**Background**

A start-up wants its first below-elbow prosthetic arms, worked by muscle signals, in daily use soon. They are for adults who have lost the right hand and want to carry, hold and pick up everyday things again. Many of them control only one forearm muscle group well.

**Goals**

- One muscle signal gives a whole-hand grip and a fingertip pinch.
- The hooked fingers carry 1.5 kg on a handle, even if the power fails.
- The hand holds a full half-litre bottle (0.53 kg) and pinches objects of up to 300 g.
- It closes to a fist and reopens within 3 s.
- The wearer can set the palm down, the thumb up or the palm up, and the payload doesn't turn it.
- It runs for 8 hours and 1,000 grips, and recharges overnight.
- The wearer puts it on with one hand.

**Constraints**

- 40 arms a year, each to its wearer's measures. The first wearer is 61 mm across the elbow's epicondyles; the stump ends 95 mm beyond them and is 54 by 51 mm just before its rounded end.
- Length from elbow rim to fingertip: at most 460 mm. Hand length: 160 to 200 mm. Mass: at most 650 g.
- It survives a 25 N knock on an open fingertip, and 4.5 N m when the other hand twists the prosthetic one against the forearm.
- It is worn and charged at 5 to 35 °C, with sweat and skin oils, but not in rain or water.
- The mains adapter meets IEC 60601-1. The hand stays still while it is plugged in.
- A clinic can replace a finger with hand tools.
- The maker has printers for filament, resin and powder, a lathe, a mill, a laser cutter and an electronics bench. Its suppliers mould, cast, form sheet, wind springs and assemble boards.

The designer's answer:

## What hangs on the fingers and the stump

The payload weighs 1.5 × 9.81 = 14.7 N. With an arm of about 590 g, the stump must hold 20.5 N. The fingers must keep their grip without current, so the drives have to lock themselves.

A 25 N knock on the middle finger's pad acts 62 mm from the knuckle pin, which makes 1.55 N m. The back of the joint stops it 5.7 mm from the pin, so the pin sees about 270 N. That sizes the joints, far more than gripping does.

## Where five drives can go

| Question | Chosen | Set aside, and why |
|---|---|---|
| Place of the drives | in the palm | In the forearm: an open drive is 67 mm long. In line with the battery it makes the arm 483 mm long, and its cords would twist with the wrist. |
| Finger motion | one cord over two joints, springs to open | Links: they tie both joints to one ratio, while a cord lets the finger wrap round an object. |
| Finger gearing | 63:1, holds 25 N, 15 mm/s | 30:1 holds only about 9 N. 100:1 runs at 10 mm/s, so an 18.7 mm stroke out and back takes 3.7 s. |
| Wrist | turned by the other hand, with clicks | A motor: the single muscle signal already opens, closes and changes the grip. |
| Making | mostly filament printing | Moulding: 40 arms a year, each to other measures, don't suit fixed tools. |

Four micro linear actuators lie side by side under the back of the hand. The fifth lies across the palm and points at the thumb. Each rod is in line with its cord. The hand comes out 181 mm long.

## Holding 1.5 kg with the power off

The worst case is a straight finger, with the handle 13 mm beyond the outer joint. The levers to the knuckles are then 47, 49, 49 and 42 mm. A grooved cam on each finger's root holds the cord 7.4 mm from the pin. At 25 N, less 5 N mm for the spring, each knuckle holds 180 N mm, and the four fingers together hold 15.4 N. Without the cam the cord runs at 5.3 mm and they hold only 10.9 N.

Both finger joints bend 90°. The outer joint has a third to a little over half of the knuckle's cord arm and half its spring, so the knuckle leads at first, and from half shut the two bend nearly alike. Flat faces at the back and a V notch on the palm side are the stops.

Pins are 2.96 mm stainless steel. The knock's 270 N puts about 11 MPa on the 25 mm² of plastic beside the pin in the finger's root. The segments are printed on their backs, so this pull runs along the layers.

## A thumb against four fingers

The thumb opposes all the fingers, so its drive has 100:1 gearing and holds 35 N. At a 7 mm arm, less the spring, with the pad 44 mm out, it presses with about 5 N. With rubber at a friction of 0.8, two faces carry 2 × 0.8 × 5 = 8 N; the bottle weighs 5.2 N.

For the pinch the thumb rests on its stops and only the index finger moves. Its pad gives about 25 N × 8 mm / 50 mm = 4 N.

## A wrist that clicks but can't wind up its cable

A printed journal turns in a seat that is trapped between the two shell halves. Three sprung 5 mm balls drop into twelve holes of a hard steel plate. At 15 N a ball and a radius of 20.5 mm they hold 1.0 N m without friction, and an estimated 1.4 N m with it. The payload, about 35 mm off the axis in half-bent fingers, twists with 0.5 N m.

The tip of an M4 screw runs in a 280° arc and ends the turn. A twist of 4.5 N m puts 330 N on it, and about 28 MPa on the arc's end.

One seven-wire harness crosses on the axis. A cable tie grips it on each side, with 425 mm between them, most of it in a loose coil, so turning doesn't pull on the plugs.

## Holding on to the elbow

A shoulder strap would be hard to put on with one hand. Instead, two wings of the socket close in by about 2.5 mm a side above the epicondyles. Slits beside the wings let them spring. The wall is 2.4 mm of nylon 12, smooth inside, with its screw inserts in raised flats outside. Wings of PETG would be stiffer and hold about 30 N instead of 24 N. But the long slit ends at an estimated 16 MPa, and PETG bears only about 17 MPa across its layers, while nylon 12 from the powder printer bears about 40 MPa. Ribs in the shell hold the socket's end, so that the arm doesn't lever on the four screws.

## Signal, battery and charging

Three stainless contacts reach the flexor muscles through the socket, and an amplifier sits right behind them. Contracting closes the hand, relaxing keeps the grip, so that a tired muscle drops nothing, and a second contraction opens it; a timed contraction changes the grip.

Two 18650 cells lie side by side ahead of the stump, 7.4 V and 2,600 mAh. Five stalled drives draw 5 × 0.55 = 2.75 A and the electronics some 0.04 A, which leaves the 3 A converter under a tenth to spare. The draw at a cold start is to be measured; if it is too high, the control program must start the drives one after another. A rocker switch cuts everything. The charge jack has three pins and an M8 thread, because household adapters fit the usual 5.5 mm jack and could shock the wearer. The electronics bench puts the matching plug on the medical adapter's lead. A link in that plug turns off the drives and the muscle sensor, even if the adapter is dead; should the link break, the adapter's voltage does the same. The charger is set to 0.5 A, to keep the pack cooler in a warm room.

Flat cables join the drives to the controller on top of them. A four-wire ribbon joins the sensor to the power board.

## What each piece is made of

| Pieces | Material | Process and what it asks |
|---|---|---|
| Finger and thumb segments | PLA | printed on a flat back; pin holes drilled and reamed |
| Palm | PLA | printed open side up, layers along the knuckle cheeks |
| Hand cover, shell halves, ring, sensor cover | PLA | printed so that the outer skin comes out smooth |
| Socket | nylon 12 | printed in powder, then sealed against sweat with a flexible polyurethane varnish made for skin contact |
| Wrist neck, seat and retainer, battery tray and lid, drive clamp | PETG | printed; round bores upright |
| Pins, tendon screws | stainless steel 303 | turned |
| Skin contacts | stainless steel 316 | turned, then gold-plated; bears sweat |
| Joint springs / detent springs | stainless spring steel 301 / stainless steel 304 | coiled |
| Detent plate | stainless spring steel 301 | laser cut, tumbled |
| Spring arbors | acetal | turned |
| Finger and thumb pads | nitrile rubber | cut from sheet and bent |
| Gasket, battery pad | foam | cut from sheet |
| Boards | FR4 | assembled; the sensor board is varnished |

Drives, pack, switch, jack, plugs, screws, inserts, balls and dowels are bought.

## Building it, and opening it again

1. Lay the drives and cords in the palm, and screw down clamp and controller.
2. Pin on the digits, knot each cord in its tensioner and set its length.
3. Build wrist, tray, pack and power board as one unit, and close the shell halves round it.
4. Slide the ring over the neck, whose cut corners let it pass, and fit the stop screw.
5. Push in the socket, then fit sensor and cover.
6. Screw on the hand, plug in the harness and close the hand cover.

An M1.6 screw draws out a finger's pins. A 1.3 mm key through the fingertip takes up or gives 2 mm of cord. The battery is the awkward job, since hand, ring and socket must come off first.

## Check against the brief

| Target | Verdict |
|---|---|
| One signal, two grips | provided for in the hardware; the control program is to be tested on wearers |
| 1.5 kg without power | to be tested: straight fingers hold 15.4 N against 14.7 N by calculation, a thin margin, and the socket has little to spare. A swinging bag pulls harder: if hooked fingers give way to one, they need the 100:1 drives, which hold about 22 N straight but miss the 3 s |
| Bottle, 300 g pinch | to be tested: about 8 N and 6.4 N against 5.2 N and 2.9 N, before cord friction |
| Fist and back in 3 s | to be timed: 2.5 s at free speed, a little more against the springs; the thumb needs 1.8 s to reach the pinch |
| Palm settings | met by calculation: clicks every 30° hold at least 1.0 N m against the payload's 0.5 N m |
| 8 h, 1,000 grips | met by estimate: even at stall current, 1,000 × 2.5 s × 2.75 A is 1.9 Ah at 6 V; 8 h of electronics at 0.04 A add 0.3 Ah, together about 1.8 Ah of the pack's 2.6 Ah before converter loss. How long drives, cords and springs last at 1,000 grips a day isn't shown: the drives' maker must be asked, and a finger run on a rig |
| Overnight charge | met by estimate: 2.6 Ah at 0.5 A takes some 6 h |
| One-handed donning | to be tested, cuff included; an estimated 14 N a side |
| First wearer's stump | hold missed: the wings bear about 24 N against 20.5 N, and a swinging load can use that up, so a cuff above the elbow, closed with one hand, must back them up, within the 60 g still free. Its anchors on the arm, straps that follow the bending elbow and its fit to the upper arm have to be worked out; the socket's fit is to be tested |
| Length, hand | met: 416 mm of at most 460 mm; 181 mm, within 160 to 200 mm |
| Mass | 590 g by estimate, without the cuff; to be weighed with it |
| Knock, wrist twist | to be tested; stresses as above |
| 5 to 35 °C | to be measured: charging at 0.5 A warms the pack by an estimated 7 °C, to 42 °C in a room at 35 °C, close under its limit of 45 °C; if it gets warmer, the charger must be set lower; at 1 A it would warm by 14 °C, and charging would pause in rooms above about 31 °C |
| Sweat and skin oils | to be tested, the socket's varnish included; the joints have no seals |
| Adapter, hand still | met with a medical adapter, which is the only isolation from the mains; household adapters don't fit the M8 jack, and the link in the plug keeps the hand off |
| Finger replacement | met with hand tools, but the hand cover comes off first, and for an inner finger so do fingers beside it |
| 40 arms a year, each to measure | not shown: that is an arm every nine days, so the printing hours of one have to be added up, with the time to redraw socket and shell for each wearer |

Three weak spots remain. A 4 N pinch is far below the 15 N or so of stronger powered hands; lower gearing would miss the 3 s. The socket hangs on its wings alone: the model that follows doesn't have the cuff yet, which must be in it before anyone wears the arm, and the end of the long slit needs a load test first. And PLA softens in a hot car: this stays open until the PLA pieces change to a plastic that bears the heat, and till then the manual must forbid leaving the arm there.

design.py (build123d, millimetres) builds the pieces and their assembly, and ends with product, the parts list, where each made piece names the folder of its shop programs. Its other words: bodies: what moves as one, the first standing still; joins: how the copies of a body hold; joints: a tree, each at 0 in the pose drawn; holds_by: the pair that keeps a setting, or hand, or load; flexible: thin and springy; stops: copies that meet at the end of a range; couples: gears, screws, belts and cables; followers: pushed along until they touch; springs: their two ends; cables: drawn only; order: each copy with the way it comes from, and how far; show: about six seconds of the product at work; stands: false if it is held, hung or bolted down; mounted: what a wall, door or bench holds; in_place: wound, tied or threaded where it sits; carries: the load of its use; yearly: how many are made in a year; spec: the ratings, loads, sizes and flows of such a product; drives: what moves each axis; tools: tool points with their payload. Part 1 of 3:

FILE: design.py
"""Below-elbow myoelectric arm, right side: five tendon digits, a wrist that is turned by hand, a split forearm shell and a socket.
Z runs from the elbow to the fingers, X toward the little finger, Y toward the palm."""

import math
from bisect import bisect
from collections import namedtuple
from functools import cache
from itertools import accumulate

from build123d import *


PLAY = 0.3  # between printed faces that move
FIT = 0.2  # between printed faces that are pushed together
LEAD_IN = 0.4
INSERT_L = 4  # heat-set inserts M2 and M3
FAR = 150  # reach of a cut that goes through everything

# Rule joints: the pin lies along X, the digit along Z, and it bends toward +Y
Coil = namedtuple("Coil", "wire radius turns leg")
Rule = namedtuple("Rule", "bend hub arm coil")  # range, radius of the hub, the tendon's arm at the open joint, and the spring that opens it
STRONG, LIGHT = Coil(0.5, 2.8, 6, 7.5), Coil(0.4, 1.9, 7, 6.5)  # 5.1 to 13.6 N mm on an arbor, 2.6 to 7 on the bare pin
COIL_GAP, PRELOAD = 0.02, 55
# The knuckle has twice the arm and twice the spring of the outer joint: both bend alike, and a load on the pad doesn't curl the finger up
KNUCKLE, OUTER = Rule(90, 4.5, 5.3, STRONG), Rule(90, 4, 2.7, LIGHT)
THUMB_OUTER = Rule(53, 4, 6, STRONG)  # the longest arm that the thumb's pulp holds; its stop holds the shut thumb against the index finger
CAM_ARM, CAM_R, CAM_W, CAM_HEEL = 7.4, 7.6, 5.2, 2.2  # a grooved cam on a finger's tongue keeps the tendon this far out while the knuckle is open
TONGUE_W = 8.4
SPRING_SLOT = 4.2
PIN_SEAT, PIN_BORE, PIN_WAY = 3, 3.1, 4.2  # reamed in the cheeks, drilled in the tongue, free on the way there
PIN_D, PIN_L, PIN_EDGE, KNURL_D, KNURL_L = 2.96, 14, 0.3, 3.015, 2.3  # the ridges of the knurl rise above this and bite into one cheek
PULL_THREAD, PULL_L, PULL_DRILL, PULL_DEEP = 1.6, 3.5, 1.25, 4.6  # a screw in the knurled end draws the pin out the way it came
LEG_POCKET = 2
ARBOR_D, ARBOR_L, ARBOR_EDGE = 4.5, 3.8, 0.2
TENDON_D, TENDON_WAY = 0.8, 1.6  # hollow braid of polyethylene
LIP_R, LIP_W = 2, 1.2  # it slides over round lips under the springs' 2 N, and stands still under the grip
STROKE, THUMB_STROKE = 18.7, 17.8  # a finger's knuckle takes 12.3 of it, the thumb's 11.6

# Digits
BACK, BACK_FLAT, ROOT_PULP = 7, 6.6, 8  # from the pin to the back, to the flat along the back, and to the palm side of the root
NOTCH = ROOT_PULP + PLAY
FULLNESS = 2.5
FINGER_Y = -4
FINGERS = {  # knuckle x and z, fan angle, inner and outer length, width at root, belly, middle joint and tip
    "Index": (-23.5, 100.5, -8.5, 34, 30, 14, 15.5, 14.5, 11),
    "Middle": (-3, 108, -0.5, 36, 37, 15.5, 16, 15.5, 12),
    "Ring": (17, 100, 5, 36, 34, 15, 16.5, 15, 12),
    "Little": (35, 91, 9, 29, 26.5, 14, 15, 14, 11.5),
}
TIP_DOME, TIP_SET_AT, TIP_SET = 7, 15, 20  # the back falls toward the tip at this angle
NUT_AT, DIMPLE_AT, DIMPLE_Y = 10.5, 3.5, -3  # from the tip: the slot of the tensioner's nut, and the hole for its key
TENSION_THREAD, TENSION_PITCH, TENSION_L, TENSION_OUT = 2.5, 0.45, 7, 3  # it takes up or gives 2 of tendon from where it is drawn
TENSION_RELIEF, TENSION_KEY, TENSION_PILOT, TENSION_NUT = (1.8, 1.1), (1.3, 1.5), (1.35, 2), (5, 2)  # each across and along
NOSE_D, NOSE_L, NOSE_EDGE, NOSE_BORE, KNOT_D, TUNNEL_D = 3.6, 4.6, 0.3, 1, 2.4, 4  # the tendon's stopper knot swivels in the screw's nose
PAD_W, PAD_T, PAD_Y, PAD_CORNER = 7, 2, 5.2, 1.5  # its face stands 1.2 above the pulp
PAD_FLAT, PAD_R, PAD_FACET, PAD_SLANT, THUMB_PAD_SLANT = 8, 3, 4, 22, 74  # it bends into the facet that pinches, within 16 degrees of square to the finger's push
THUMB_PAD_AHEAD = 1.5  # the thumb's pad bends this far up the dome
THUMB_AT, THUMB_LEAN = (-36, 10, 39), 6
# The pin of the thumb's outer joint goes right through, to be reamed in line and driven out; its end shows
THUMB_JOINT, THUMB_KINK = (9, 4, 18.5), 21
THUMB_PITCH, THUMB_ROLL = 28, 110  # with both joints on their stops, its pad's facet lies against that of the index finger
THUMB_NUT_TURN = 90  # the slot of its nut opens toward the palm side
THUMB_TIP = (54, 14, 15, 13, 8)  # length, width at joint, belly and tip, fall of the back
THUMB_TONGUE_W, THUMB_PIN_L, THUMB_TENDON_X, THUMB_SPAN, THUMB_HEEL, THUMB_NOTCH = 13, 20, 7, 48, -14, 12
THUMB_ROWS = [  # z, x0, x1, y0, y1, fullness
    (-2, -18, 16.5, -7, 8, 3), (3, -13, 16.5, -7, 8, 3), (8, -7.5, 16.5, -7, 8.5, 2.8), (13, -3, 16.5, -6, 9.5, 2.4),
    (16, -0.5, 16.5, -5, 10.5, 2.2), (18.5, 1.5, 16.5, -4, 12, 2.1), (22, 3, 18, -2, 14, 2.1), (28, 5, 20, 1.5, 17.5, 2.1)]

# Hand, from its cuff
CUFF_Z = 235
HAND_WALL = 2
HAND_ROWS = [  # z, x0, x1, y0, y1, fullness of back and palm, depth of the grooves between the knuckles
    (0, -25, 29, -19.5, 19.5, 2.8, 2.8, 0), (2, -26, 30.5, -20.5, 20.5, 2.8, 2.8, 0), (6, -27, 31, -21, 21, 2.8, 2.9, 0),
    (10, -28.5, 32.5, -22, 22, 2.9, 3, 0), (14, -31.5, 35.5, -23, 23, 3.2, 3.3, 0), (20, -35, 38.5, -24.5, 25.5, 3.6, 3.9, 0),
    (28, -37.5, 41, -25, 27, 3.6, 4.4, 0), (40, -37, 43, -25, 27, 3.3, 4.4, 0), (50, -35.5, 44.5, -24.5, 27, 3, 4.2, 0),
    (56, -34, 45, -24, 25, 3, 3.8, 0), (62, -32, 45, -23.5, 21, 3, 3.4, 0), (68, -31.5, 44.5, -22, 17, 3, 3.2, 0),
    (76, -31.5, 44, -17.5, 13, 3.4, 3.2, 0), (84, -31.5, 43.5, -14.5, 10, 4, 3.4, 0.8), (92, -32, 43, -13.5, 7, 4.6, 3.6, 2.2),
    (100, -32, 42.5, -13, 6, 5, 3.8, 3.2), (115, -31.5, 42, -13, 5, 5, 4, 3.6)]
GROOVES, GROOVE_W = (-13.5, 7, 26.5), 4
PALE_EDGE = 1  # the palm stands out beyond the cover on the little finger's side
PARTING = [(2, 62), (-3, 80)]  # y and z of the line between cover and palm
SCALLOPS = [  # x and z of the cover's edge
    [(-34, 97), (-30.5, 103), (-27, 105.5), (-21, 106.5), (-15, 107.5), (-9, 110.5), (-3, 112), (2, 110.5), (6, 108), (9, 106)],
    [(9, 106), (9.5, 103)], [(9.5, 103), (15, 103.5), (21, 102.5), (25, 99), (27.5, 93.5)],
    [(27.5, 93.5), (31, 95), (35, 95.5), (40, 94), (46, 88)]]
HEM = [(-17, 6), (-13, 0.9), (-11.8, 0), (-7, 0), (3, 0)]  # y, and how far the edge is rounded back there
WEB = [(25, 92), (25.5, 98), (28.5, 102), (28, 92)]  # between ring and little finger
WEB_T = 3
ROOM_FROM, ROOM_TO = 12.5, 81
POST_L, WEB_BACK, KNUCKLE_PITCH = 10, 2.5, 23
COVER_SCREWS = [(-20.5, 2, 7), (22, 2, 7), (-12.5, -3, 86.5), (6.5, -3, 86.5)]  # on the parting
HAND_SCREW_L, HAND_SCREW_GRIP = 12, 7.6
SOUND_AT, SOUND_TURN, SOUND_D, SOUND_PITCH, SOUND_HOLES = (40, 4.5, 47), 20, 2.5, 4, 4  # in the palm's edge, beside the sounder

# Micro linear actuator of the PQ12 size: Z along the rod from the rear face, the motor toward -Y
ACT_T, ACT_W, ACT_L, ACT_R, ACT_ROD_Y = 15, 21.5, 36.5, 5.5, 6.5
ACT_LUG_Z, ACT_EYE_Z, ACT_EYE_T, ACT_EYE_R, ACT_ROD_D, ACT_ROD_L = -2.5, 39.5, 4, 3, 6, 31
FLEX_Y = -11  # where its flat cable leaves the rear face
BANK_Z = 20
BANK = {"Index": (-20.5, -1), "Middle": (-5, 1.5), "Ring": (10.5, 4.5), "Little": (26, 6.5)}  # x of the rear face, fan angle
THUMB_DRIVE_X, THUMB_DRIVE_Z = 35.5, 45.2  # every rod lies in line with its tendon
ACT_SPARE = 0.5  # of its 20 mm stroke, at the shut end
ROD_SLOT, STOP_WALL, SPLICE_L = 3.5, 6, 1.8  # half the width of the rod's slot; the wall ahead of the case; the tendon's loop ahead of the eye
CLAMP_T, CLAMP_POST = 1.6, 6.4
CLAMP_SCREWS = [(-12.75, 16.5), (18.25, 16.5), (-12.5, 60.2), (22, 60.2)]  # x and z
CLAMP_OUTLINE = [(-16, 13.3), (-9.5, 13.3), (-9.5, 21), (15, 21), (15, 13.3), (21.5, 13.3), (21.5, 21), (28.5, 21), (32.5, 55), (25.5, 63.5),
                 (-16, 63.5), (-23, 55), (-23, 21), (-16, 21)]

# Boards
CONTROLLER_T = 1.2
CONTROLLER_OUTLINE = [(-16, 13.3), (-9.5, 13.3), (-9.5, 21), (15, 21), (15, 13.3), (21.5, 13.3), (21.5, 23), (31.5, 23), (31.5, 33), (28.5, 36), (28.5, 50),
                      (25.5, 63.5), (-16, 63.5), (-26.5, 35), (-26.5, 23), (-16, 23)]  # x and z in the hand
FLEX_SOCKETS = {"Index": (-20, 28, 0), "Middle": (-5, 28, 0), "Ring": (10.5, 28, 0), "Little": (25, 28, 0), "Thumb": (23.5, 39.8, 90)}  # x, z and turn
HARNESS_SOCKET = (2.75, 44)  # the board is bare for the length of the plug ahead of it
POWER_W, POWER_L, POWER_T, POWER_Y, POWER_Z, POWER_HOLES = 50, 48, 1.6, 3, 163, (44, 42)
POWER_SOCKETS = {"harness": (0, 19), "sensor": (21, 10), "pack": (14, -19), "switch": (-9.25, -19), "charge": (-19.5, 13.5)}
PORT_AT, PORT_PITCH = (20.5, -5), 7  # in a row on the power board, each under its port in the shell
PORTS = {"charge": -PORT_PITCH, "status": 0, "gain": PORT_PITCH}
XH, PH, PLUG_FLANGE = (2.5, -2.6, 1.55, 7.1), (2, -2, 0.9, 5.7), 1.3  # JST plugs: pitch, sides and height of the socket's rim
HARNESS_PLUG = (5, -3.4, -1.4, 0.1, 2), (6, -7, -3.4, 0, 2)  # Molex Pico-Lock, seven ways
RIBBON_PLUG = (2.2, -2.65, -1.2, 0.85, 2.1), (2.5, -4, -2.65, 0, 2.8)  # JST SH, four ways
SENSOR_W, SENSOR_L, SENSOR_T, SENSOR_Y, SENSOR_SOCKET = 15, 20, 1, -15, (0, 6)
CONTACT_SPOTS = [(-5, -6), (5, 0), (-5, 6)]  # two along the muscle and the reference beside them, all clear of the ribbon's socket
CONTACT_D, CONTACT_R, CONTACT_LEG, CONTACT_LEG_L, CONTACT_HOLE = 4, 1.5, 1.2, 2, 1.3
CONTACT_L, REFERENCE_L = 10.3, 11.5  # the socket's wall is skew to the board: the signal contacts stand 1.6 to 2 proud of it, the reference 2
GASKET, GASKET_HOLE = (17.6, 20, 4), 3.6  # closed-cell sponge, squeezed by a quarter and tight on the contacts, keeps sweat off the board

# Wrist: the neck's Z counts from the cuff
NECK_W, NECK_T, NECK_FACET, NECK_H = 46, 32, (5, 8), 6
STUB_W, STUB_T, STUB_H, STUB_SCREW_X, STUB_SCREW_Z, STUB_WALL_Y = 28, 22, 12, 9.5, 6, 4
DISC_D, DISC_T, JOURNAL_D, JOURNAL_L, NECK_BORE = 49.4, 3, 30, 18, 13
# With the elbow bent, +X is up: the hand clicks in palm down at 90, thumb up at 180 and palm up at 270
WRIST_RANGE, STOP_Z, STOP_D, STOP_SCREW_L, STOP_INSERT_L = (-5, 275), 217, 4, 20, 6
SEAT_D, SEAT_TOP_D, SEAT_STEP_Z = 56, 51.6, 222
BALL_D, BALL_R, BALLS, DETENTS, DETENT_D, BALL_TRAVEL = 5, 20.5, 3, 12, 3.7, 1.5
PLATE_D, PLATE_T, PLATE_FLATS, PLATE_TURN = 49, 1, 31, 15  # the balls run on hard steel, keyed to the neck by a hexagon whose corners lie between the holes
DETENT_WIRE, DETENT_COILS, DETENT_FREE, DETENT_FITTED = 0.7, 8, 16.5, 12  # 15 N a ball and 1.4 N m in all, three times what the payload twists
RETAINER_D, RETAINER_T, RETAINER_SCREW_R = 36, 4, 10.5

# Harness: between a cable tie on the tray and one in the neck lies a loose coil, which winds and unwinds with the wrist
HARNESS_D, HARNESS_BEND, LEAD_D = 3, 9.2, 1.3
LOOP_R, LOOP_Y, LOOP_Z, LOOP_TURNS, LOOP_START = 9.5, 19, (180.3, 198), 5, 45
STRAP_W, STRAP_T, STRAP_HEAD = 2.5, 1, (4.5, 3.5)  # each tie goes round the harness and a square bar as thick as it
TRAY_STRAP_X, NECK_STRAP_Z, LUG_L = 13, 2.5, 8

# Battery tray
PACK_W, PACK_T, PACK_L, PACK_Y, PACK_Z = 37, 18.6, 68, -11, 127  # two 18650 cells side by side
TRAY_WALL, TRAY_FLANGE_T, TRAY_SCREWS = 1.6, 4, [(-17, 15), (17, 15)]
PEG_D, PEG_L, PEG_AT, BRACKET_W = 8, 5.5, 19, 14  # a peg at its free end lies between brackets of the two shell halves
FOAM, FOAM_R, FOAM_FITTED = (26, 14, 3), 2, 2.1  # squeezed between the pack's end and the tray
LID_T, LID_RIB, POWER_POST = 1.6, 2.4, 6  # a closed lid holds the pack down, 1.1 under the tips of the board's solder tails

# Forearm
SHELL_WALL, SOCKET_WALL = 2, 2.4
RING_Z, RING_H, RING_D, RING_EDGE, RING_WALL = 211, 18, 65, 5, 2.3
SHELL_ROWS = [  # z, x0, x1, y0, y1, fullness; it widens at the elbow, where the socket's wings spring out
    (-4, -58, 32.5, -36, 40, 2.8), (29, -57, 32.5, -36, 39.5, 2.75), (45, -53.5, 33, -36, 37.5, 2.6), (63, -47, 33, -36, 36, 2.45),
    (73, -45, 33, -36, 36, 2.4), (83, -43, 32.5, -36, 36, 2.4), (93, -42.5, 32.5, -35.5, 35.5, 2.4), (125, -39.5, 32.5, -35, 35, 2.3),
    (157, -37, 32.5, -34, 34, 2.2), (189, -34, 32.5, -33, 33, 2.1), (RING_Z, -32, 32, -32, 32, 2)]
RIM_X = -10  # the rims' heights stand at even bearings about this line, from the little finger's side to the thumb's
SHELL_RIM = [41, 38.5, 33.5, 28.5, 23.5, 16.5, 9, 3, 1, 3, 8, 14.5, 26, 41, 57, 65, 69.5, 71.5, 72]
SEAM_TURN, SEAM_LINE, SEAM_DEEP = 24, 0.8, 0.5  # the seam shows as a V groove
HALF_TURN = 10  # the halves' own X runs with the skin at the near seam
DOWELS = [(125, 0), (125, 180), (154, 0), (180, 180)]  # z and seam, clear of the harness's coil
DOWEL_D, DOWEL_L, DOWEL_HOLE, DOWEL_DEEP = 2, 10, 2.2, 5
SWITCH_AT, SWITCH_HOLE, PANEL_T = (-4, 33.8, 134), (12.8, 19.1), 2  # cut-out for a 21 x 15 rocker switch
JACK_AT, JACK_HOLE = (-2, 33, 168), 8.3  # for a three-pin M8 jack, which no household adapter fits
PORT_Y, PORT_D, PORT_L, PORT_W = 28.5, 4.2, 19.5, 7.5  # a rib under a sunk face leads two light pipes and a trimming tool to the power board
PIPE_D, PIPE_L, PIPE_HEAD, BLANK_D, BLANK_L = 4, 22, (5.5, 1.2), 4.5, 5  # a rubber plug shuts the tool's port
# The socket holds itself on: its wings close in by 2.5 a side above the elbow's epicondyles, which lie at z = 21
SOCKET_ROWS = [  # as for the shell
    (-4, -44, 29.5, -31, 33, 2.4), (4, -47, 29.5, -29.5, 31.5, 2.45), (12, -50, 29.5, -30, 32.5, 2.5), (21, -53, 29.5, -32, 34, 2.6), (29, -54, 29.5, -31, 33, 2.65),
    (37, -53, 29.5, -29.5, 30.5, 2.6), (45, -50.5, 29.5, -29.5, 29.5, 2.5), (63, -44, 29, -29, 29, 2.3), (80, -39, 28, -28.5, 28.5, 2.25), (98, -34, 25, -28, 28, 2.2)]
SOCKET_DOME, SOCKET_EDGE, PLATEAU_H = 22, 0.9, 10
CRADLE_Y, CRADLE_T, CRADLE_Z = 12, 2.4, (84, 98)  # four ribs in the shell take the socket's end, so that the arm's weight doesn't lever on its screws
SOCKET_RIM = [37, 35.5, 32, 28, 23, 16.5, 9.5, 4.5, 2, 0.5, 0.5, 1, 2.5, 4, 6, 8.5, 11, 12.5, 13]
SOCKET_SLOTS, SLOT_W = [((-43, -24, 16.5), (-37.5, -24, 40), 12), ((-20.5, -30, 7.5), (-17.5, -30, 22), 0)], 3.5  # ends, and how far each cut is turned toward the arm's axis
# Under the shell, a slit runs from the rim up beside each wing and lets it spring: side, then x and z of its throat and its end
WING_SLITS, SLIT_W = [(-1, (2, 9), (2, 60)), (1, (-27, 6), (-20, 70))], 5
# A load in the hand presses the elbow on the socket's back wall and pulls the long slit open, so the wall swells outward round its end
SWELL_ROWS = [(28, -38, 8, 0, 30, 2.2), (50, -39, 8, 0, 31, 2.2), (70, -36, 6, 0, 32, 2.2), (82, -34, 6, 0, 31.5, 2.2), (100, -26, 2, 0, 26, 2.2)]
RIM_NICK = (-17.5, -0.5, 3.5)  # x, z and radius

# Sensor cover, astride the seam: X across, Y along the arm from the screws, Z outward from the shell
POD_AT, POD_TURN = (-15.8, -35.8, 60), 8
POD_W, POD_TOP_W, POD_L, POD_NOSE, POD_H, POD_BASE, POD_FOOT = 20, 16.5, 27, 1.8, 6, -0.6, 1
POD_LAND, POD_FLAT, POD_ROOF, RIBBON_W = -3, 12.5, 1.6, 4.8  # height and half the width of the face on which it is screwed to the socket
POD_LAND_END = -28  # that face ends above the epicondyle, and leaves the socket's wing free
WING_RIB_W, WING_RIB_END, WING_RIB_GAP = 8, 15, 0.8  # stiffens the shell beside the sensor's window
TIE_AT, TIE_TURN, TIE_SEAT, TIE_LAND = (14.4, 32.2, 60), 204, -1, -3.6  # two screws across the hidden seam
SEAT_PLAY = 0.04  # a printed counterbore comes out a little shallow
POD_SCREW_X, POD_EAR_R, POD_EAR_Z = 6, 3.6, 2
KEY_PITCH, KEY_SPINE, KEY_HOOK, KEY_BORDER, KEY_LINE, KEY_DEEP, KEY_SLOPE = 8, 4, 1.3, 6, 1.2, 0.7, 25


# Lofted bodies

def section(z, x0, x1, y0, y1, n_back, n_palm, groove, spots):
    """A closed outline at height z. Fullness 2 is an ellipse, 5 nearly square; groove dents the back between the knuckles."""
    fine = []
    for k in range(401):
        c, s = math.cos(math.pi * (0.5 + k / 200)), math.sin(math.pi * (0.5 + k / 200))
        n = n_palm if s > 0 else n_back
        r = (abs(c) ** n + abs(s) ** n) ** (-1 / n)
        x = (x0 + x1) / 2 + (x1 - x0) / 2 * r * c
        dent = groove * (s < 0) * sum(math.exp(-((x - g) / GROOVE_W) ** 2) for g in GROOVES)
        fine.append((x, (y0 + y1) / 2 + ((y1 - y0) / 2 - dent) * r * s, z))
    run = [0, *accumulate(math.dist(a, b) for a, b in zip(fine, fine[1:]))]
    marks = [(bisect(run, s := run[-1] * k / spots) - 1, s) for k in range(spots)]
    points = [Vector([a + (b - a) * (s - run[i]) / (run[i + 1] - run[i]) for a, b in zip(fine[i], fine[i + 1])]) for i, s in marks]
    return Wire([Edge.make_spline(points, periodic=True, parameters=list(range(spots + 1)))])


def filled(rows):
    """Rows with one fullness get it on both sides, and no grooves."""
    return [r if len(r) == 8 else (*r, r[5], 0) for r in rows]


def even(rows, count):
    """Rows at even steps, on curves that pass through the given ones and never overshoot them."""
    steps = [math.hypot(b[0] - a[0], max(abs(v - u) for u, v in zip(a[1:5], b[1:5]))) for a, b in zip(rows, rows[1:])]
    rates = [[(v - u) / h for u, v in zip(a, b)] for a, b, h in zip(rows, rows[1:], steps)]
    slopes = [rates[0], *([2 * p * q / (p + q) if p * q > 0 else 0 for p, q in zip(a, b)] for a, b in zip(rates, rates[1:])), rates[-1]]
    out = []
    for i in range(count):
        s, k = i * sum(steps) / (count - 1), 0
        while k < len(steps) - 1 and s > steps[k]:
            s, k = s - steps[k], k + 1
        t, h = s / steps[k], steps[k]
        out.append([(1 + 2 * t) * (1 - t) ** 2 * a + t * (1 - t) ** 2 * h * p + t * t * (3 - 2 * t) * b + t * t * (t - 1) * h * q
                    for a, b, p, q in zip(rows[k], rows[k + 1], slopes[k], slopes[k + 1])])
    return out


def inset(rows, wall):
    """The rows of the room inside a wall."""
    out = []
    for k, r in enumerate(rows):
        a, b = rows[max(k - 1, 0)], rows[min(k + 1, len(rows) - 1)]
        out.append((r[0], *(r[i] + wall * math.hypot(1, (b[i] - a[i]) / (b[0] - a[0])) * (1 if i % 2 else -1) for i in range(1, 5)), *r[5:]))
    return out


def domed(rows, depth):
    """The rows, closed by a dome."""
    z, x0, x1, y0, y1, n = rows[-1]
    out = list(rows)
    for f in (0.95, 0.85, 0.7, 0.5, 0.3, 0.12):
        rise = depth * math.sqrt(1 - f * f)
        x, y = (x0 + x1) / 2, (y0 + y1) / 2
        out.append((z + rise, x - f * (x1 - x0) / 2, x + f * (x1 - x0) / 2, y - f * (y1 - y0) / 2, y + f * (y1 - y0) / 2, 2 + (n - 2) * f))
    return out


def body(rows, count=20, spots=20):
    """A smooth solid along Z through the rows."""
    return Solid.make_loft([section(*r, spots) for r in even(filled(rows), count)])


@cache
def hand_body(wall=0, wider=0):
    rows = [(r[0], r[1], r[2] + wider, *r[3:]) for r in HAND_ROWS]
    return body(inset(rows, wall)[1:-2], 24, 36) if wall else body(rows, 36, 56)


@cache
def shell_body(wall=0):
    return body(inset(SHELL_ROWS, wall), 30, 24)


@cache
def socket_body(wall=0):
    rows = [(r[0] - wall * (k == 0), *r[1:]) for k, r in enumerate(inset(SOCKET_ROWS, wall))]
    return body(domed(rows, SOCKET_DOME - wall), 32, 24)


# Small features that many pieces share

def block(x0, x1, y0, y1, z0, z1):
    return Solid.make_box(x1 - x0, y1 - y0, z1 - z0, Plane((x0, y0, z0)))


def rod(a, b, d):
    a, b = Vector(a), Vector(b)
    return Solid.make_cylinder(d / 2, (b - a).length, Plane(a, z_dir=b - a))


def across_x(points, x0, x1):
    """A prism along X on an outline of (y, z)."""
    return Solid.extrude(Face(Wire.make_polygon([(x0, y, z) for y, z in points])), (x1 - x0, 0, 0))


def above(runs, y, shift):
    """The closed outline of all that lies above a curve through runs of (x, z), which meet at corners."""
    runs = [[Vector(x, y, z + shift) for x, z in run] for run in runs]
    a, b, out = runs[0][0], runs[-1][-1], Vector(30, 0, 0)
    frame = [b, b + out, Vector(b.X, y, FAR) + out, Vector(a.X, y, FAR) - out, a - out, a]
    return Wire([Edge.make_spline(run) if len(run) > 2 else Edge.make_line(*run) for run in runs] + [Edge.make_line(p, q) for p, q in zip(frame, frame[1:])])


def below(rim):
    """All that lies under a rim. The cut is square to the wall all round, and the same on both sides of the arm."""
    heights = rim + rim[-2:0:-1]
    lines = [Edge.make_spline([Vector(RIM_X, 0, z) + Vector(radius, 0, 0).rotate(Axis.Z, k * 360 / len(heights)) for k, z in enumerate(heights)],
                              periodic=True, parameters=list(range(len(heights) + 1))) for radius in (20, 60)]
    return Solid.extrude(Face.make_surface_from_curves(*lines), (0, 0, -FAR))


def spot(place, x=0, y=0, z=0):
    return (place * Pos(x, y, z)).position


def way(place, x=0, y=0, z=0):
    return spot(place, x, y, z) - place.position


def facing(at, toward):
    """A place whose Z points that way."""
    return Plane(Vector(at), z_dir=Vector(toward)).location


def keep_out(*tools, at=Location()):
    """Cuts the tools from the piece that is being built."""
    add([at * tool for tool in tools], mode=Mode.SUBTRACT)


def mouth(at, toward, d):
    """A lead-in at the mouth of a hole."""
    toward = Vector(toward)
    return Solid.make_cone(d / 2 + 2 * LEAD_IN, d / 2 - LEAD_IN, 3 * LEAD_IN, Plane(Vector(at) - toward * LEAD_IN, z_dir=toward))


def insert_hole(place, d=3, depth=INSERT_L + 2):
    """The hole for a heat-set insert whose face lies at the place."""
    keep_out(rod((0, 0, 1), (0, 0, -depth), d + 1), mouth((0, 0, 0), (0, 0, -1), d + 1), at=place)


def screw_hole(place, depth, d=3, sunk=0):
    """The clearance hole under a screw's head, with a counterbore above it."""
    keep_out(rod((0, 0, 1), (0, 0, -depth), d + 0.4), at=place)
    if sunk:
        keep_out(rod((0, 0, 0), (0, 0, sunk), 2 * d + 0.3), at=place)


# Digits

HAND = Pos(0, 0, CUFF_Z)
KNUCKLES = {name: Pos(f[0], FINGER_Y, f[1]) * Rot(0, f[2], 0) for name, f in FINGERS.items()}
KNUCKLES["Thumb"] = Pos(THUMB_AT) * Rot(0, THUMB_LEAN - 90, 0)
TIP_JOINTS = {name: Pos(0, 0, f[3]) for name, f in FINGERS.items()}
TIP_JOINTS["Thumb"] = Pos(THUMB_JOINT) * Rot(0, THUMB_KINK, 0) * Rot(-THUMB_PITCH, 0, 0) * Rot(0, 0, -THUMB_ROLL)
TIPS = {name: (f[4], f[7], (f[7] + f[8]) / 2 + 0.7, f[8], TIP_SET) for name, f in FINGERS.items()} | {"Thumb": THUMB_TIP}
TIP_RULES = {name: OUTER for name in FINGERS} | {"Thumb": THUMB_OUTER}
SLANTS = {name: PAD_SLANT for name in FINGERS} | {"Thumb": THUMB_PAD_SLANT}
PADS = {name: Plane((0, PAD_Y, tip[0] - TIP_DOME + THUMB_PAD_AHEAD * (name == "Thumb")), x_dir=(0, 0, 1), z_dir=(0, 1, 0)).location
        for name, tip in TIPS.items()}  # where the bend starts


def hub(radius, x0, x1):
    return rod((x0, 0, 0), (x1, 0, 0), 2 * radius)


def leg_pocket(rule, side):
    """Room for the spring's leg, which presses on its back wall."""
    back = -rule.coil.radius - rule.coil.wire / 2
    return block(-SPRING_SLOT / 2, SPRING_SLOT / 2, back, back + LEG_POCKET, *sorted((0, side * (rule.coil.leg + 1))))


def pin_way(d, width, half):
    """A hole for the pin through a width, with a lead-in at both ends."""
    return [hub(d / 2, -half, half), *(mouth((side * width / 2, 0, 0), (-side, 0, 0), d) for side in (-1, 1))]


def on_notch(rule, side, y):
    """Y and Z of a point on one of the two faces that meet when the joint is shut."""
    return y, side * y * math.tan(math.radians(rule.bend / 2))


def lip_centre(rule, side):
    return on_notch(rule, side, rule.arm + TENDON_D / 2 + LIP_R)


def way_end(rule, side, x=0):
    """The middle of the tendon's channel, where its palm side runs into the lip."""
    y, z = lip_centre(rule, side)
    return Vector(x, y - LIP_R - TENDON_WAY / 2, z)


def lip(rule, side, x=0):
    """Rounds the edge over which the tendon leaves its channel."""
    (y, z), low = lip_centre(rule, side), way_end(rule, side).Y
    return across_x([(y, z), (low, z), (low, 0)], x - LIP_W / 2, x + LIP_W / 2).cut(Pos(x, y, z) * hub(LIP_R, -LIP_W, LIP_W))


def cut_fork(place, rule, width, half, tongue=TONGUE_W, cheeks=None, pulp=NOTCH):
    """Ends a link in two cheeks. The back face stops the open digit, the slanted face the shut one."""
    cheeks, (y, z) = cheeks or half, on_notch(rule, -1, pulp)
    notch = across_x([(-16, 0), (0, 0), (y, z), (20, z), (20, 20), (-16, 20)], -half, half)
    gap = hub(rule.hub + PLAY, -tongue / 2 - PLAY, tongue / 2 + PLAY)
    keep_out(notch.cut(hub(rule.hub, -cheeks, cheeks)), gap, leg_pocket(rule, -1), *pin_way(PIN_SEAT, width, width / 2 + 1), at=place)


def cut_tongue(rule, tongue=TONGUE_W, heel=-30):
    """Starts a link with two leaves, between which the spring lies."""
    notch = across_x([(-20, 0), (0, 0), on_notch(rule, 1, 20), (20, -20), (-20, -20)], -30, 30)
    keep_out(notch, hub(rule.hub + PLAY, heel, 30))
    for x0, x1 in ((-tongue / 2, -SPRING_SLOT / 2), (SPRING_SLOT / 2, tongue / 2)):
        add(hub(rule.hub + 2 * PLAY, x0, x1).cut(notch).fuse(hub(rule.hub, x0, x1)))
    for side in (-1, 1):  # lead-in to the fork
        cone = Solid.make_cone(rule.hub + LEAD_IN, rule.hub - 2 * LEAD_IN, 3 * LEAD_IN, Plane((side * (tongue / 2 - 2 * LEAD_IN), 0, 0), z_dir=(side, 0, 0)))
        keep_out(hub(rule.hub + PLAY / 2, side * (tongue / 2 - 1.5 * LEAD_IN), side * (tongue + LEAD_IN) / 2).cut(cone) & notch)
    keep_out(leg_pocket(rule, 1), *pin_way(PIN_BORE, tongue, tongue / 2 + 1))


def knuckle_cam():
    """Bridges the tongue's leaves over the spring. The tendon lifts out of its groove once the knuckle is bent by 40 degrees."""
    groove = hub(CAM_R, -LIP_W / 2, LIP_W / 2).cut(hub(CAM_ARM - TENDON_D / 2, -LIP_W, LIP_W))
    return hub(CAM_R, -CAM_W / 2, CAM_W / 2).cut(groove) & block(-CAM_W, CAM_W, STRONG.radius + STRONG.wire / 2 + PLAY, 2 * CAM_R, -CAM_HEEL, 2 * CAM_R)


def cam_room():
    """What the cam sweeps in the palm's fork."""
    return hub(CAM_R + PLAY, -CAM_W / 2 - PLAY, CAM_W / 2 + PLAY) & block(-CAM_W, CAM_W, -CAM_HEEL - PLAY, 2 * CAM_R, -2 * CAM_R, 0)


def flat_back():
    keep_out(block(-30, 30, -20, -BACK_FLAT, -20, 60))


def tendon_way(a, b, past=4):
    """A straight channel from a to b, which runs on past its ends."""
    keep_out(rod(a - (b - a).normalized() * past, b + (b - a).normalized() * past, TENDON_WAY))


def finger_base(name):
    length, _, root, belly, joint = FINGERS[name][3:8]
    rows = [(z, -w / 2, w / 2, -BACK, pulp, FULLNESS) for z, w, pulp in (
        (-1, root, ROOT_PULP), (3, root, ROOT_PULP), (length / 2, belly, ROOT_PULP - 0.3), (length, joint, BACK), (length + OUTER.hub + 1, joint - 0.2, BACK))]
    with BuildPart() as part:
        add(body(rows, 12))
        flat_back()
        cut_tongue(KNUCKLE)
        cut_fork(TIP_JOINTS[name], OUTER, joint, 12)
        tendon_way(way_end(KNUCKLE, 1), spot(TIP_JOINTS[name], *way_end(OUTER, -1)))
        keep_out(lip(KNUCKLE, 1), TIP_JOINTS[name] * lip(OUTER, -1))
        add(knuckle_cam())
    return part.part


def thumb_way():
    """The corners of the channel that leads the tendon from the thumb's knuckle round to its outer joint."""
    joint, start, end = TIP_JOINTS["Thumb"], way_end(KNUCKLE, 1, THUMB_TENDON_X), way_end(THUMB_OUTER, -1)
    return [start - (0, 0, 5), start + (0, 0, 1), spot(joint, *(end - (0, 0, 1))), spot(joint, *(end + (0, 0, 3)))]


def make_thumb_base():
    with BuildPart() as part:
        add(body(THUMB_ROWS, 16, 24))
        flat_back()
        keep_out(block(-30, THUMB_HEEL, -20, 20, -20, 20))
        cut_tongue(KNUCKLE, THUMB_TONGUE_W, -THUMB_PIN_L / 2 - PLAY)
        cut_fork(TIP_JOINTS["Thumb"], THUMB_OUTER, 2 * BACK + 1, 14)
        with BuildLine() as channel:
            FilletPolyline(*thumb_way(), radius=LIP_R + TENDON_WAY / 2)
        with BuildSketch(Plane(thumb_way()[0])):
            Circle(TENDON_WAY / 2)
        sweep(path=channel.wire(), mode=Mode.SUBTRACT)
        keep_out(lip(KNUCKLE, 1, THUMB_TENDON_X), TIP_JOINTS["Thumb"] * lip(THUMB_OUTER, -1))
    return part.part


def tensioner(name):
    """The face on which the nut of a tip's tensioner bears: Z runs along the screw, from under the tendon's lip to the dimple."""
    length, (y, z), under = TIPS[name][0], lip_centre(TIP_RULES[name], 1), LIP_R + TUNNEL_D / 2
    slope = math.atan2(y - under - DIMPLE_Y, length - DIMPLE_AT - z)
    along = (length - NUT_AT - z) * math.cos(slope) + (y + BACK - 1.5) * math.sin(slope) - TENSION_NUT[1] / 2
    return Pos(0, y, z) * Rot(math.degrees(slope), 0, 0) * Pos(0, -under, along) * Rot(0, 0, -THUMB_NUT_TURN * (name == "Thumb"))


def pad_section(slant, facet=PAD_FACET, thickness=PAD_T, flat=PAD_FLAT):
    """A pad seen from its side: a flat along X, a bend, and the facet."""
    bend = Pos(0, -PAD_R) * Rot(0, 0, -slant)
    with BuildSketch() as outline:
        with BuildLine():
            Polyline((0, 0), (-flat, 0), (-flat, thickness), (0, thickness))
            Polyline([spot(bend, x, PAD_R + y) for x, y in ((0, 0), (facet, 0), (facet, thickness), (0, thickness))])
            for radius in (PAD_R, PAD_R + thickness):
                CenterArc((0, -PAD_R), radius, 90, -slant)
        make_face()
    return Plane.XZ * outline.sketch.faces()[0]


def digit_tip(name):
    length, joint, belly, tip, set_angle = TIPS[name]
    drop = (TIP_SET_AT - TIP_DOME) * math.tan(math.radians(set_angle))
    n, pulp = (2, ROOT_PULP) if name == "Thumb" else (FULLNESS, BACK)
    rows = [(-1, -joint / 2, joint / 2, -BACK, pulp, n), (length - TIP_SET_AT, -belly / 2, belly / 2, -BACK, BACK - 1, n),
            (length - TIP_DOME, -tip / 2, tip / 2, drop - BACK, BACK - 1, 2.2)]
    nut, seat = tensioner(name), PADS[name] * pad_section(SLANTS[name], 3 * PAD_FACET, 2 * PAD_T, PAD_FLAT + FIT)
    with BuildPart() as part:
        add(body(domed(rows, TIP_DOME), 30))
        flat_back()
        cut_tongue(TIP_RULES[name])
        extrude(seat, amount=belly, both=True, mode=Mode.SUBTRACT)
        with BuildSketch(Plane(nut * Plane.XZ.location).offset(-TENSION_NUT[0] * 0.6)):  # the nut drops in from the back
            RectangleRounded(TENSION_NUT[0] + 2 * FIT, TENSION_NUT[1] + 2 * FIT, FIT, align=(Align.CENTER, Align.MIN))
        extrude(amount=2 * BACK, mode=Mode.SUBTRACT)
        with BuildSketch(Plane(nut).offset(1)):  # eight-sided, so that the tunnel's roof needs no support
            RegularPolygon(TUNNEL_D / 2, 8, major_radius=False, rotation=22.5)
        extrude(amount=-nut.position.Z - 1, mode=Mode.SUBTRACT)
        keep_out(rod((0, 0, 1), (0, 0, 2 * NUT_AT), TENSION_THREAD + PLAY), at=nut)
        keep_out(lip(TIP_RULES[name], 1))
    return part.part


def make_index_base():
    return finger_base("Index")


def make_middle_base():
    return finger_base("Middle")


def make_ring_base():
    return finger_base("Ring")


def make_little_base():
    return finger_base("Little")


def make_index_tip():
    return digit_tip("Index")


def make_middle_tip():
    return digit_tip("Middle")


def make_ring_tip():
    return digit_tip("Ring")


def make_little_tip():
    return digit_tip("Little")


def make_thumb_tip():
    return digit_tip("Thumb")


def spring_line(size):
    """The wire of a torsion spring on its pin: the tip of one leg, the coil, the tip of the other. Bending the digit winds it up."""
    pitch = size.wire + COIL_GAP
    start = Plane((-size.turns * pitch / 2, 0, 0), x_dir=(0, -1, 0), z_dir=(1, 0, 0))
    coil = Edge.make_helix(pitch, size.turns * pitch, size.radius).moved(start.location)
    return coil @ 0 - (coil % 0) * size.leg, coil, coil @ 1 + (coil % 1) * size.leg


def torsion_spring(size):
    tail, coil, nose = spring_line(size)
    with BuildPart() as part:
        with BuildSketch(Plane(tail, z_dir=coil % 0)):
            Circle(size.wire / 2)
        sweep(path=Wire([Edge.make_line(tail, coil @ 0), coil, Edge.make_line(coil @ 1, nose)]))
    return part.part


def make_joint_spring():
    return torsion_spring(STRONG)


def make_tip_spring():
    return torsion_spring(LIGHT)


def knurled_pin(length):
    with BuildPart() as part:
        Cylinder(PIN_D / 2, length)
        with Locations((0, 0, (length - KNURL_L) / 2)):
            Cylinder(KNURL_D / 2, KNURL_L)
        for end in (0, -1):
            chamfer(part.edges().filter_by(GeomType.CIRCLE).sort_by(Axis.Z)[end], PIN_EDGE)
    return part.part


def make_joint_pin():
    with BuildPart() as part:
        add(knurled_pin(PIN_L))
        with Locations((0, 0, PIN_L / 2)):
            CounterBoreHole(PULL_DRILL / 2, PULL_THREAD / 2, PULL_L, PULL_DEEP)
    return part.part


def make_thumb_pin():
    return knurled_pin(THUMB_PIN_L)


def make_tendon_screw():
    """The tensioner: Z from its shoulder. The tendon enters the nose on the axis, and its knot lies in the cross hole."""
    (relief_d, relief_w), (key, key_deep), (pilot, pilot_deep) = TENSION_RELIEF, TENSION_KEY, TENSION_PILOT
    with BuildPart() as part:
        Cylinder(NOSE_D / 2, NOSE_L, align=(Align.CENTER, Align.CENTER, Align.MAX))
        Cylinder(relief_d / 2, relief_w, align=(Align.CENTER, Align.CENTER, Align.MIN))
        add(rod((0, 0, relief_w), (0, 0, TENSION_L), TENSION_THREAD))
        for end in (0, -1):
            chamfer(part.edges().filter_by(GeomType.CIRCLE).sort_by(Axis.Z)[end], NOSE_EDGE)
        keep_out(rod((0, 0, -NOSE_L), (0, 0, -NOSE_L / 2), NOSE_BORE), Pos(0, 0, -NOSE_L / 2) * hub(KNOT_D / 2, -NOSE_D, NOSE_D))
        with Locations((0, 0, -NOSE_L)):
            Cone(NOSE_BORE / 2 + NOSE_EDGE, NOSE_BORE / 2, NOSE_EDGE, align=(Align.CENTER, Align.CENTER, Align.MIN), mode=Mode.SUBTRACT)
        with BuildSketch(Plane.XY.offset(TENSION_L)):
            RegularPolygon(key / 2, 6, major_radius=False)
        extrude(amount=-key_deep, mode=Mode.SUBTRACT)
        with Locations((0, 0, TENSION_L)):
            Hole(pilot / 2, pilot_deep)
    return part.part


def make_spring_arbor():
    with BuildPart() as part:
        Cylinder(ARBOR_D / 2, ARBOR_L)
        chamfer(part.edges().filter_by(GeomType.CIRCLE), ARBOR_EDGE)
        Hole(PIN_BORE / 2)
    return part.part


def bent_pad(slant):
    with BuildPart() as part:
        extrude(pad_section(slant), amount=PAD_W / 2, both=True)
        ends = part.edges().filter_by(GeomType.LINE).filter_by(lambda edge: math.isclose(edge.length, PAD_T)).group_by(Axis.X)
        fillet(ends[0] + ends[-1], PAD_CORNER)
    return part.part


def make_grip_pad():
    return bent_pad(PAD_SLANT)


def make_thumb_pad():
    return bent_pad(THUMB_PAD_SLANT)


# Hand

ROD_Y = FINGER_Y + KNUCKLE.arm
BED_Y, TOP_Y = ROD_Y + ACT_ROD_Y, ROD_Y + ACT_ROD_Y - ACT_W
STROKES = {name: STROKE for name in FINGERS} | {"Thumb": THUMB_STROKE}
EYE_Z = {name: ACT_EYE_Z + ACT_SPARE + stroke for name, stroke in STROKES.items()}  # the rods are out while the hand is open
DRIVES = {name: Pos(x, ROD_Y, BANK_Z) * Rot(0, fan, 0) for name, (x, fan) in BANK.items()}
DRIVES["Thumb"] = Plane((THUMB_DRIVE_X, BED_Y + ACT_T / 2, THUMB_DRIVE_Z), x_dir=(0, -1, 0), z_dir=(-1, 0, 0)).location
TENDON_X = {name: 0 for name in FINGERS} | {"Thumb": THUMB_TENDON_X}
CLAMP = Plane.XZ.offset(-TOP_Y).location
CONTROLLER = CLAMP * Pos(0, 0, CLAMP_T)
COVER_INSERTS = [facing(at, (0, 1, 0)) for at in COVER_SCREWS]
STUB_INSERTS = [facing((x, STUB_T / 2, STUB_SCREW_Z), (0, 1, 0)) for x in (-STUB_SCREW_X, STUB_SCREW_X)]
CLAMP_INSERTS = [CLAMP * Pos(x, z) for x, z in CLAMP_SCREWS]


def palm_side():
    (y0, z0), (y1, z1) = PARTING
    return across_x([(y0, -5), (y0, z0), (y1, z1), (y1, FAR), (60, FAR), (60, -5)], -60, 60)


def stub_pocket():
    return block(-STUB_W / 2 - FIT, STUB_W / 2 + FIT, -STUB_T / 2 - FIT, STUB_T / 2, -1, STUB_H + 1)


def case_room(x=0, y=0):
    """The pocket of a drive's case, drawn out along its X or -Y, from where it is laid in."""
    outline = Face.make_rect(ACT_T + (x or 2 * FIT), ACT_W + (y or 2 * FIT))
    return Solid.extrude(Pos(x / 2, ACT_ROD_Y - (ACT_W + y) / 2, -FIT) * outline.fillet_2d(ACT_R - FIT, outline.vertices()), (0, 0, ACT_L + FIT + 0.1))

def make_palm():
    front = BANK_Z + ACT_L
    thumb_front = THUMB_DRIVE_X - ACT_L
    ribs = [block(-60, 60, BED_Y, 40, 0, BANK_Z + 4), block(-60, 60, BED_Y, 40, front - 4, FAR),  # beds of the four finger drives
            block(thumb_front - STOP_WALL, thumb_front + 4, BED_Y, 40, BANK_Z, front),  # beds of the thumb's drive
            block(THUMB_DRIVE_X - 4, 60, BED_Y, 40, BANK_Z, front),
            block(-60, THUMB_AT[0] + 15, PARTING[0][0], 40, BANK_Z, front + 4)]  # ball of the thumb
    room = (hand_body(HAND_WALL) & block(-60, 60, -30, 40, ROOM_FROM + 1.5, ROOM_TO)).cut(*ribs)
    with BuildPart() as part:
        add(hand_body(0, PALE_EDGE))
        add(palm_side(), mode=Mode.INTERSECT)
        keep_out(room, stub_pocket())
        add(block(-28.5, 41, ROD_Y - 3.5, BED_Y + 1, front - 1, front + STOP_WALL))  # wall that takes the tendons' pull
        for x, z in CLAMP_SCREWS:
            add(block(x - CLAMP_POST / 2, x + CLAMP_POST / 2, TOP_Y, BED_Y + 1, z - CLAMP_POST / 2, z + CLAMP_POST / 2))
        keep_out(case_room(x=10), block(-ROD_SLOT, 15, -ROD_SLOT, ROD_SLOT, ACT_L, EYE_Z["Thumb"] - ACT_EYE_R + 1),
                 block(-ACT_EYE_T / 2 - TENDON_D, 15, -ROD_SLOT, ROD_SLOT, ACT_L, EYE_Z["Thumb"] + ROD_SLOT),
                 block(-ACT_EYE_T / 2 - FIT, 12, -ACT_EYE_R - FIT, ACT_EYE_R + FIT, ACT_LUG_Z - ACT_EYE_R - PLAY, 0),
                 block(-ROD_SLOT, 12, FLEX_Y - 1.5, 0, -4, 0), at=DRIVES["Thumb"])  # case, rod, eye, rear lug and flat cable
        crease = [(-10, -WEB_BACK), (WEB_BACK, -WEB_BACK), (NOTCH, -NOTCH), (20, -NOTCH), (20, 30), (-10, 30)]
        for name in FINGERS:
            keep_out(across_x(crease, -KNUCKLE_PITCH / 2, KNUCKLE_PITCH / 2), at=KNUCKLES[name])
        for name, finger in FINGERS.items():  # knuckles
            outline = section(-POST_L, -finger[5] / 2, finger[5] / 2, -BACK, ROOT_PULP, FULLNESS, FULLNESS, 0, 20)
            add(KNUCKLES[name] * Solid.extrude(Face(outline), (0, 0, POST_L + KNUCKLE.hub + 1)).cut(block(-10, 10, -10, -BACK_FLAT, -20, 20)))
            cut_fork(KNUCKLES[name], KNUCKLE, finger[5], finger[6] / 2 + 0.6)
            keep_out(cam_room(), at=KNUCKLES[name])
        add(KNUCKLES["Thumb"] * hub(KNUCKLE.hub, -THUMB_PIN_L / 2, THUMB_PIN_L / 2))
        cut_fork(KNUCKLES["Thumb"], KNUCKLE, THUMB_PIN_L, THUMB_SPAN / 2, THUMB_TONGUE_W, THUMB_PIN_L / 2, THUMB_NOTCH)
        for side in (-1, 1):  # ways to the thumb's pin
            keep_out(hub(PIN_WAY / 2, side * THUMB_PIN_L / 2, side * THUMB_SPAN), at=KNUCKLES["Thumb"])
        for name in BANK:
            eye = EYE_Z[name]
            slot = [(-30, ACT_L), (ROD_SLOT, ACT_L), (ROD_SLOT, eye + ROD_SLOT / 2), (ROD_SLOT / 2, eye + ROD_SLOT), (-30, eye + ROD_SLOT)]
            keep_out(case_room(y=10), across_x(slot, -ROD_SLOT, ROD_SLOT), at=DRIVES[name])
        for name, drive in DRIVES.items():  # each tendon's loop, channel and lip
            rim = EYE_Z[name] + ACT_EYE_R
            with BuildSketch(Plane(drive * Pos(0, 0, rim) * Plane.XZ.location)):
                Trapezoid(ACT_EYE_T + 2 * TENDON_D, SPLICE_L, 45, align=(Align.CENTER, Align.MIN))
            extrude(amount=LIP_W / 2, both=True, mode=Mode.SUBTRACT)
            tendon_way(spot(drive, z=rim) - (0, (TENDON_WAY - TENDON_D) / 2, 0), spot(KNUCKLES[name], *way_end(KNUCKLE, -1, TENDON_X[name])))
            keep_out(KNUCKLES[name] * lip(KNUCKLE, -1, TENDON_X[name]))
        for place in COVER_INSERTS + STUB_INSERTS:
            screw_hole(place * Pos(0, 0, HAND_SCREW_GRIP), HAND_SCREW_GRIP + 0.5, sunk=15)
        for place in CLAMP_INSERTS:
            insert_hole(place, 2, 7)
        with BuildSketch(Plane(Pos(SOUND_AT) * Rot(0, 0, SOUND_TURN) * Plane.YZ.location)), GridLocations(0, SOUND_PITCH, 1, SOUND_HOLES):
            Circle(SOUND_D / 2)
        extrude(amount=4 * HAND_WALL, mode=Mode.SUBTRACT)
    return part.part


def make_hand_cover():
    with BuildPart() as part:
        add(hand_body())
        keep_out(palm_side(), hand_body(HAND_WALL) & block(-60, 60, -30, 40, ROOM_FROM, ROOM_TO), stub_pocket())
        keep_out(Solid.make_loft([above(SCALLOPS, y, -back) for y, back in HEM], ruled=True))
        for name, finger in FINGERS.items():  # an arch over each knuckle; the little finger's opens into the room behind it
            with BuildSketch(Plane(KNUCKLES[name]).offset(-POST_L - PLAY - HAND_WALL * (name == "Little"))):
                with Locations((0, -BACK_FLAT - 0.5)):
                    RectangleRounded(finger[5] + 1.2, 30, 5.8, align=(Align.CENTER, Align.MIN))
            extrude(amount=35, mode=Mode.SUBTRACT)
        keep_out(KNUCKLES["Index"] * block(-14, 0, -4, 10, -5, 20), KNUCKLES["Little"] * block(0, 14, -4, 10, -5, 20))
        with BuildSketch(Plane.XZ.offset(-PARTING[1][0])):
            Polygon(*WEB, align=None)
        extrude(amount=WEB_T)
        keep_out(across_x([(0, 2), (-10, 2), (-19.5, 10), (-19.5, ROOM_FROM + 1), (0, ROOM_FROM + 1)], -4, 7))  # way of the harness
        for place in COVER_INSERTS:
            insert_hole(place)
    return part.part


def make_actuator_clamp():
    with BuildPart() as part:
        with BuildSketch() as plate:
            Polygon(*CLAMP_OUTLINE, align=None)
            fillet(plate.vertices(), 1.5)
            with Locations(CLAMP_SCREWS):
                Circle(1.2, mode=Mode.SUBTRACT)
        extrude(amount=CLAMP_T)
        for one, other in zip(BANK, list(BANK)[1:]):  # wedges that keep the drives apart
            x, _, z = (spot(DRIVES[one], z=ACT_L - 7) + spot(DRIVES[other], z=ACT_L - 7)) / 2
            with BuildSketch(Plane.XZ.offset(-z)):
                Polygon((x - 1, -2.4), (x + 1, -2.4), (x + 2.4, 0), (x - 2.4, 0), align=None)
            extrude(amount=4, both=True)
    return part.part


def make_board(outline, holes, thickness, d=2.2):
    with BuildPart() as part:
        with BuildSketch() as plate:
            Polygon(*outline, align=None)
            fillet(plate.vertices(), 1)
            for at in holes:
                with Locations(at):
                    Circle(d / 2, mode=Mode.SUBTRACT)
        extrude(amount=thickness)
    return part.part


def corners(w, l):
    return [(-w / 2, -l / 2), (w / 2, -l / 2), (w / 2, l / 2), (-w / 2, l / 2)]


def make_controller_board():
    return make_board(CONTROLLER_OUTLINE, CLAMP_SCREWS, CONTROLLER_T)


def make_power_board():
    return make_board(corners(POWER_W, POWER_L), corners(*POWER_HOLES), POWER_T)


def make_sensor_board():
    return make_board(corners(SENSOR_W, SENSOR_L), CONTACT_SPOTS, SENSOR_T, CONTACT_HOLE)


# Wrist

DISC_Z = CUFF_Z - NECK_H - DISC_T
SEAT_Z = DISC_Z - JOURNAL_L
BALL_Z = DISC_Z - math.sqrt(BALL_D ** 2 - DETENT_D ** 2) / 2  # in a hole of the detent plate
DETENT_Z = BALL_Z - math.sqrt((BALL_D / 2) ** 2 - (BALL_D / 2 - DETENT_WIRE) ** 2) - DETENT_FITTED
BALL_PLACES = [Rot(0, 0, k * 360 / BALLS) * Pos(BALL_R, 0, 0) for k in range(BALLS)]
RETAINER_INSERTS = [Rot(0, 0, 30 + k * 120) * facing((RETAINER_SCREW_R, 0, SEAT_Z - CUFF_Z), (0, 0, -1)) for k in range(3)]
TRAY_INSERTS = [facing((x, y, SEAT_Z), (0, 0, -1)) for x, y in TRAY_SCREWS]
STOP_INSERT = facing((0, SEAT_D / 2 - 0.2, STOP_Z), (0, 1, 0))
STOP_SCREW = facing((0, RING_D / 2 - 0.5, STOP_Z), (0, 1, 0))
POWER = Plane((0, POWER_Y, POWER_Z), x_dir=(-1, 0, 0), z_dir=(0, 1, 0)).location
SEAM = Rot(0, 0, -SEAM_TURN)  # its X is square to the shell's seam
PEG = SEAM * Pos(0, -PEG_AT, PACK_Z - PLAY - TRAY_WALL)
BAY_END = PACK_Z + PACK_L + FOAM_FITTED
LID_H = POWER_Y - (PACK_Y + PACK_T / 2 + FIT)
LID = POWER * Pos(0, 0, -LID_H)
POWER_INSERTS = [LID * Pos(x, y) for x, y in corners(*POWER_HOLES)]
# The cable ties: Z along the harness, Y away from the bar
TRAY_STRAP = Pos(TRAY_STRAP_X, POWER_Y + POWER_T + HARNESS_D / 2, BAY_END + HARNESS_D / 2) * Rot(0, 90, 0)
NECK_STRAP = Pos(0, STUB_WALL_Y - HARNESS_D / 2, NECK_STRAP_Z) * Rot(0, 0, 180)


def strap_way(behind):
    """Room for a cable tie on both sides of its bar, and so far behind it."""
    r, side, half = HARNESS_D / 2, HARNESS_D / 2 + STRAP_T + PLAY, STRAP_W / 2 + PLAY
    return block(-side, side, -3 * r - behind, 0, -half, half).cut(block(-r, r, -3 * r, r, -STRAP_W, STRAP_W))


def make_wrist_neck():
    low, groove_r = SEAT_Z - CUFF_Z, RING_D / 2 - 0.5 - STOP_SCREW_L - 0.5
    with BuildPart() as part:
        with BuildSketch():
            Polygon(*[(sx * x, sy * y) for sx, sy in ((1, 1), (-1, 1), (-1, -1), (1, -1))
                      for x, y in ((NECK_W / 2, NECK_T / 2 - NECK_FACET[1]), (NECK_W / 2 - NECK_FACET[0], NECK_T / 2))[::sx * sy]], align=None)
        extrude(amount=-NECK_H)
        with BuildSketch():
            RectangleRounded(STUB_W, STUB_T, 1)
        extrude(amount=STUB_H)
        chamfer(part.faces().sort_by(Axis.Z)[-1].edges(), LEAD_IN)
        add(rod((0, 0, -NECK_H), (0, 0, PLATE_T - NECK_H - DISC_T), DISC_D))
        with BuildSketch(Plane.XY.offset(-NECK_H)):
            RegularPolygon(PLATE_FLATS / 2, 6, major_radius=False, rotation=PLATE_TURN)
        extrude(amount=-DISC_T)
        add(rod((0, 0, -NECK_H), (0, 0, low), JOURNAL_D))
        chamfer(part.faces().sort_by(Axis.Z)[0].edges(), 2 * LEAD_IN)
        keep_out(rod((0, 0, low), (0, 0, 0), NECK_BORE), block(-5.5, 5.5, -STUB_T, STUB_WALL_Y, 0, STUB_H), mouth((0, 0, low), (0, 0, 1), NECK_BORE))
        with BuildSketch(Plane.XZ.rotated((0, 0, 90 - WRIST_RANGE[1]))):  # the stop screw's tip runs in this arc
            with Locations((groove_r, STOP_Z - CUFF_Z)):
                Rectangle(5, STOP_D + 2 * PLAY, align=(Align.MIN, Align.CENTER))
        revolve(axis=Axis.Z, revolution_arc=WRIST_RANGE[1] - WRIST_RANGE[0], mode=Mode.SUBTRACT)
        for turn in WRIST_RANGE:
            keep_out(block(-STOP_D / 2, STOP_D / 2, groove_r, groove_r + 5, -STOP_D / 2 - PLAY, STOP_D / 2 + PLAY), at=Pos(0, 0, STOP_Z - CUFF_Z) * Rot(0, 0, -turn))
        keep_out(strap_way(STUB_T / 2), at=NECK_STRAP)
        for place in STUB_INSERTS + RETAINER_INSERTS:
            insert_hole(place, depth=5.5)
    return part.part


def make_detent_plate():
    with BuildPart() as part:
        with BuildSketch():
            Circle(PLATE_D / 2)
            RegularPolygon((PLATE_FLATS + FIT) / 2, 6, major_radius=False, rotation=PLATE_TURN, mode=Mode.SUBTRACT)
            with PolarLocations(BALL_R, DETENTS):
                Circle(DETENT_D / 2, mode=Mode.SUBTRACT)
        extrude(amount=PLATE_T)
    return part.part


def make_wrist_seat():
    top, bore = DISC_Z - PLAY, JOURNAL_D / 2 + PLAY
    with BuildPart() as part:
        with BuildSketch(Plane.XZ) as profile:
            Polygon((bore, SEAT_Z), (SEAT_D / 2, SEAT_Z), (SEAT_D / 2, SEAT_STEP_Z), (SEAT_TOP_D / 2, SEAT_STEP_Z), (SEAT_TOP_D / 2, top), (bore, top), align=None)
            chamfer([v for v in profile.vertices() if not (v.X < SEAT_D / 2 - 1 and abs(v.Y - SEAT_STEP_Z) < 1)], LEAD_IN)
        revolve(axis=Axis.Z)
        for place in BALL_PLACES:
            keep_out(rod((0, 0, DETENT_Z), (0, 0, top), BALL_D + PLAY), mouth((0, 0, top), (0, 0, -1), BALL_D + PLAY), at=place)
        for place in TRAY_INSERTS:
            insert_hole(place)
        insert_hole(STOP_INSERT, STOP_D, STOP_INSERT_L + 1)
        keep_out(rod((0, 0, 0), (0, 0, -15), STOP_D + FIT), at=STOP_INSERT)  # a close hole backs the screw right up to the journal
    return part.part
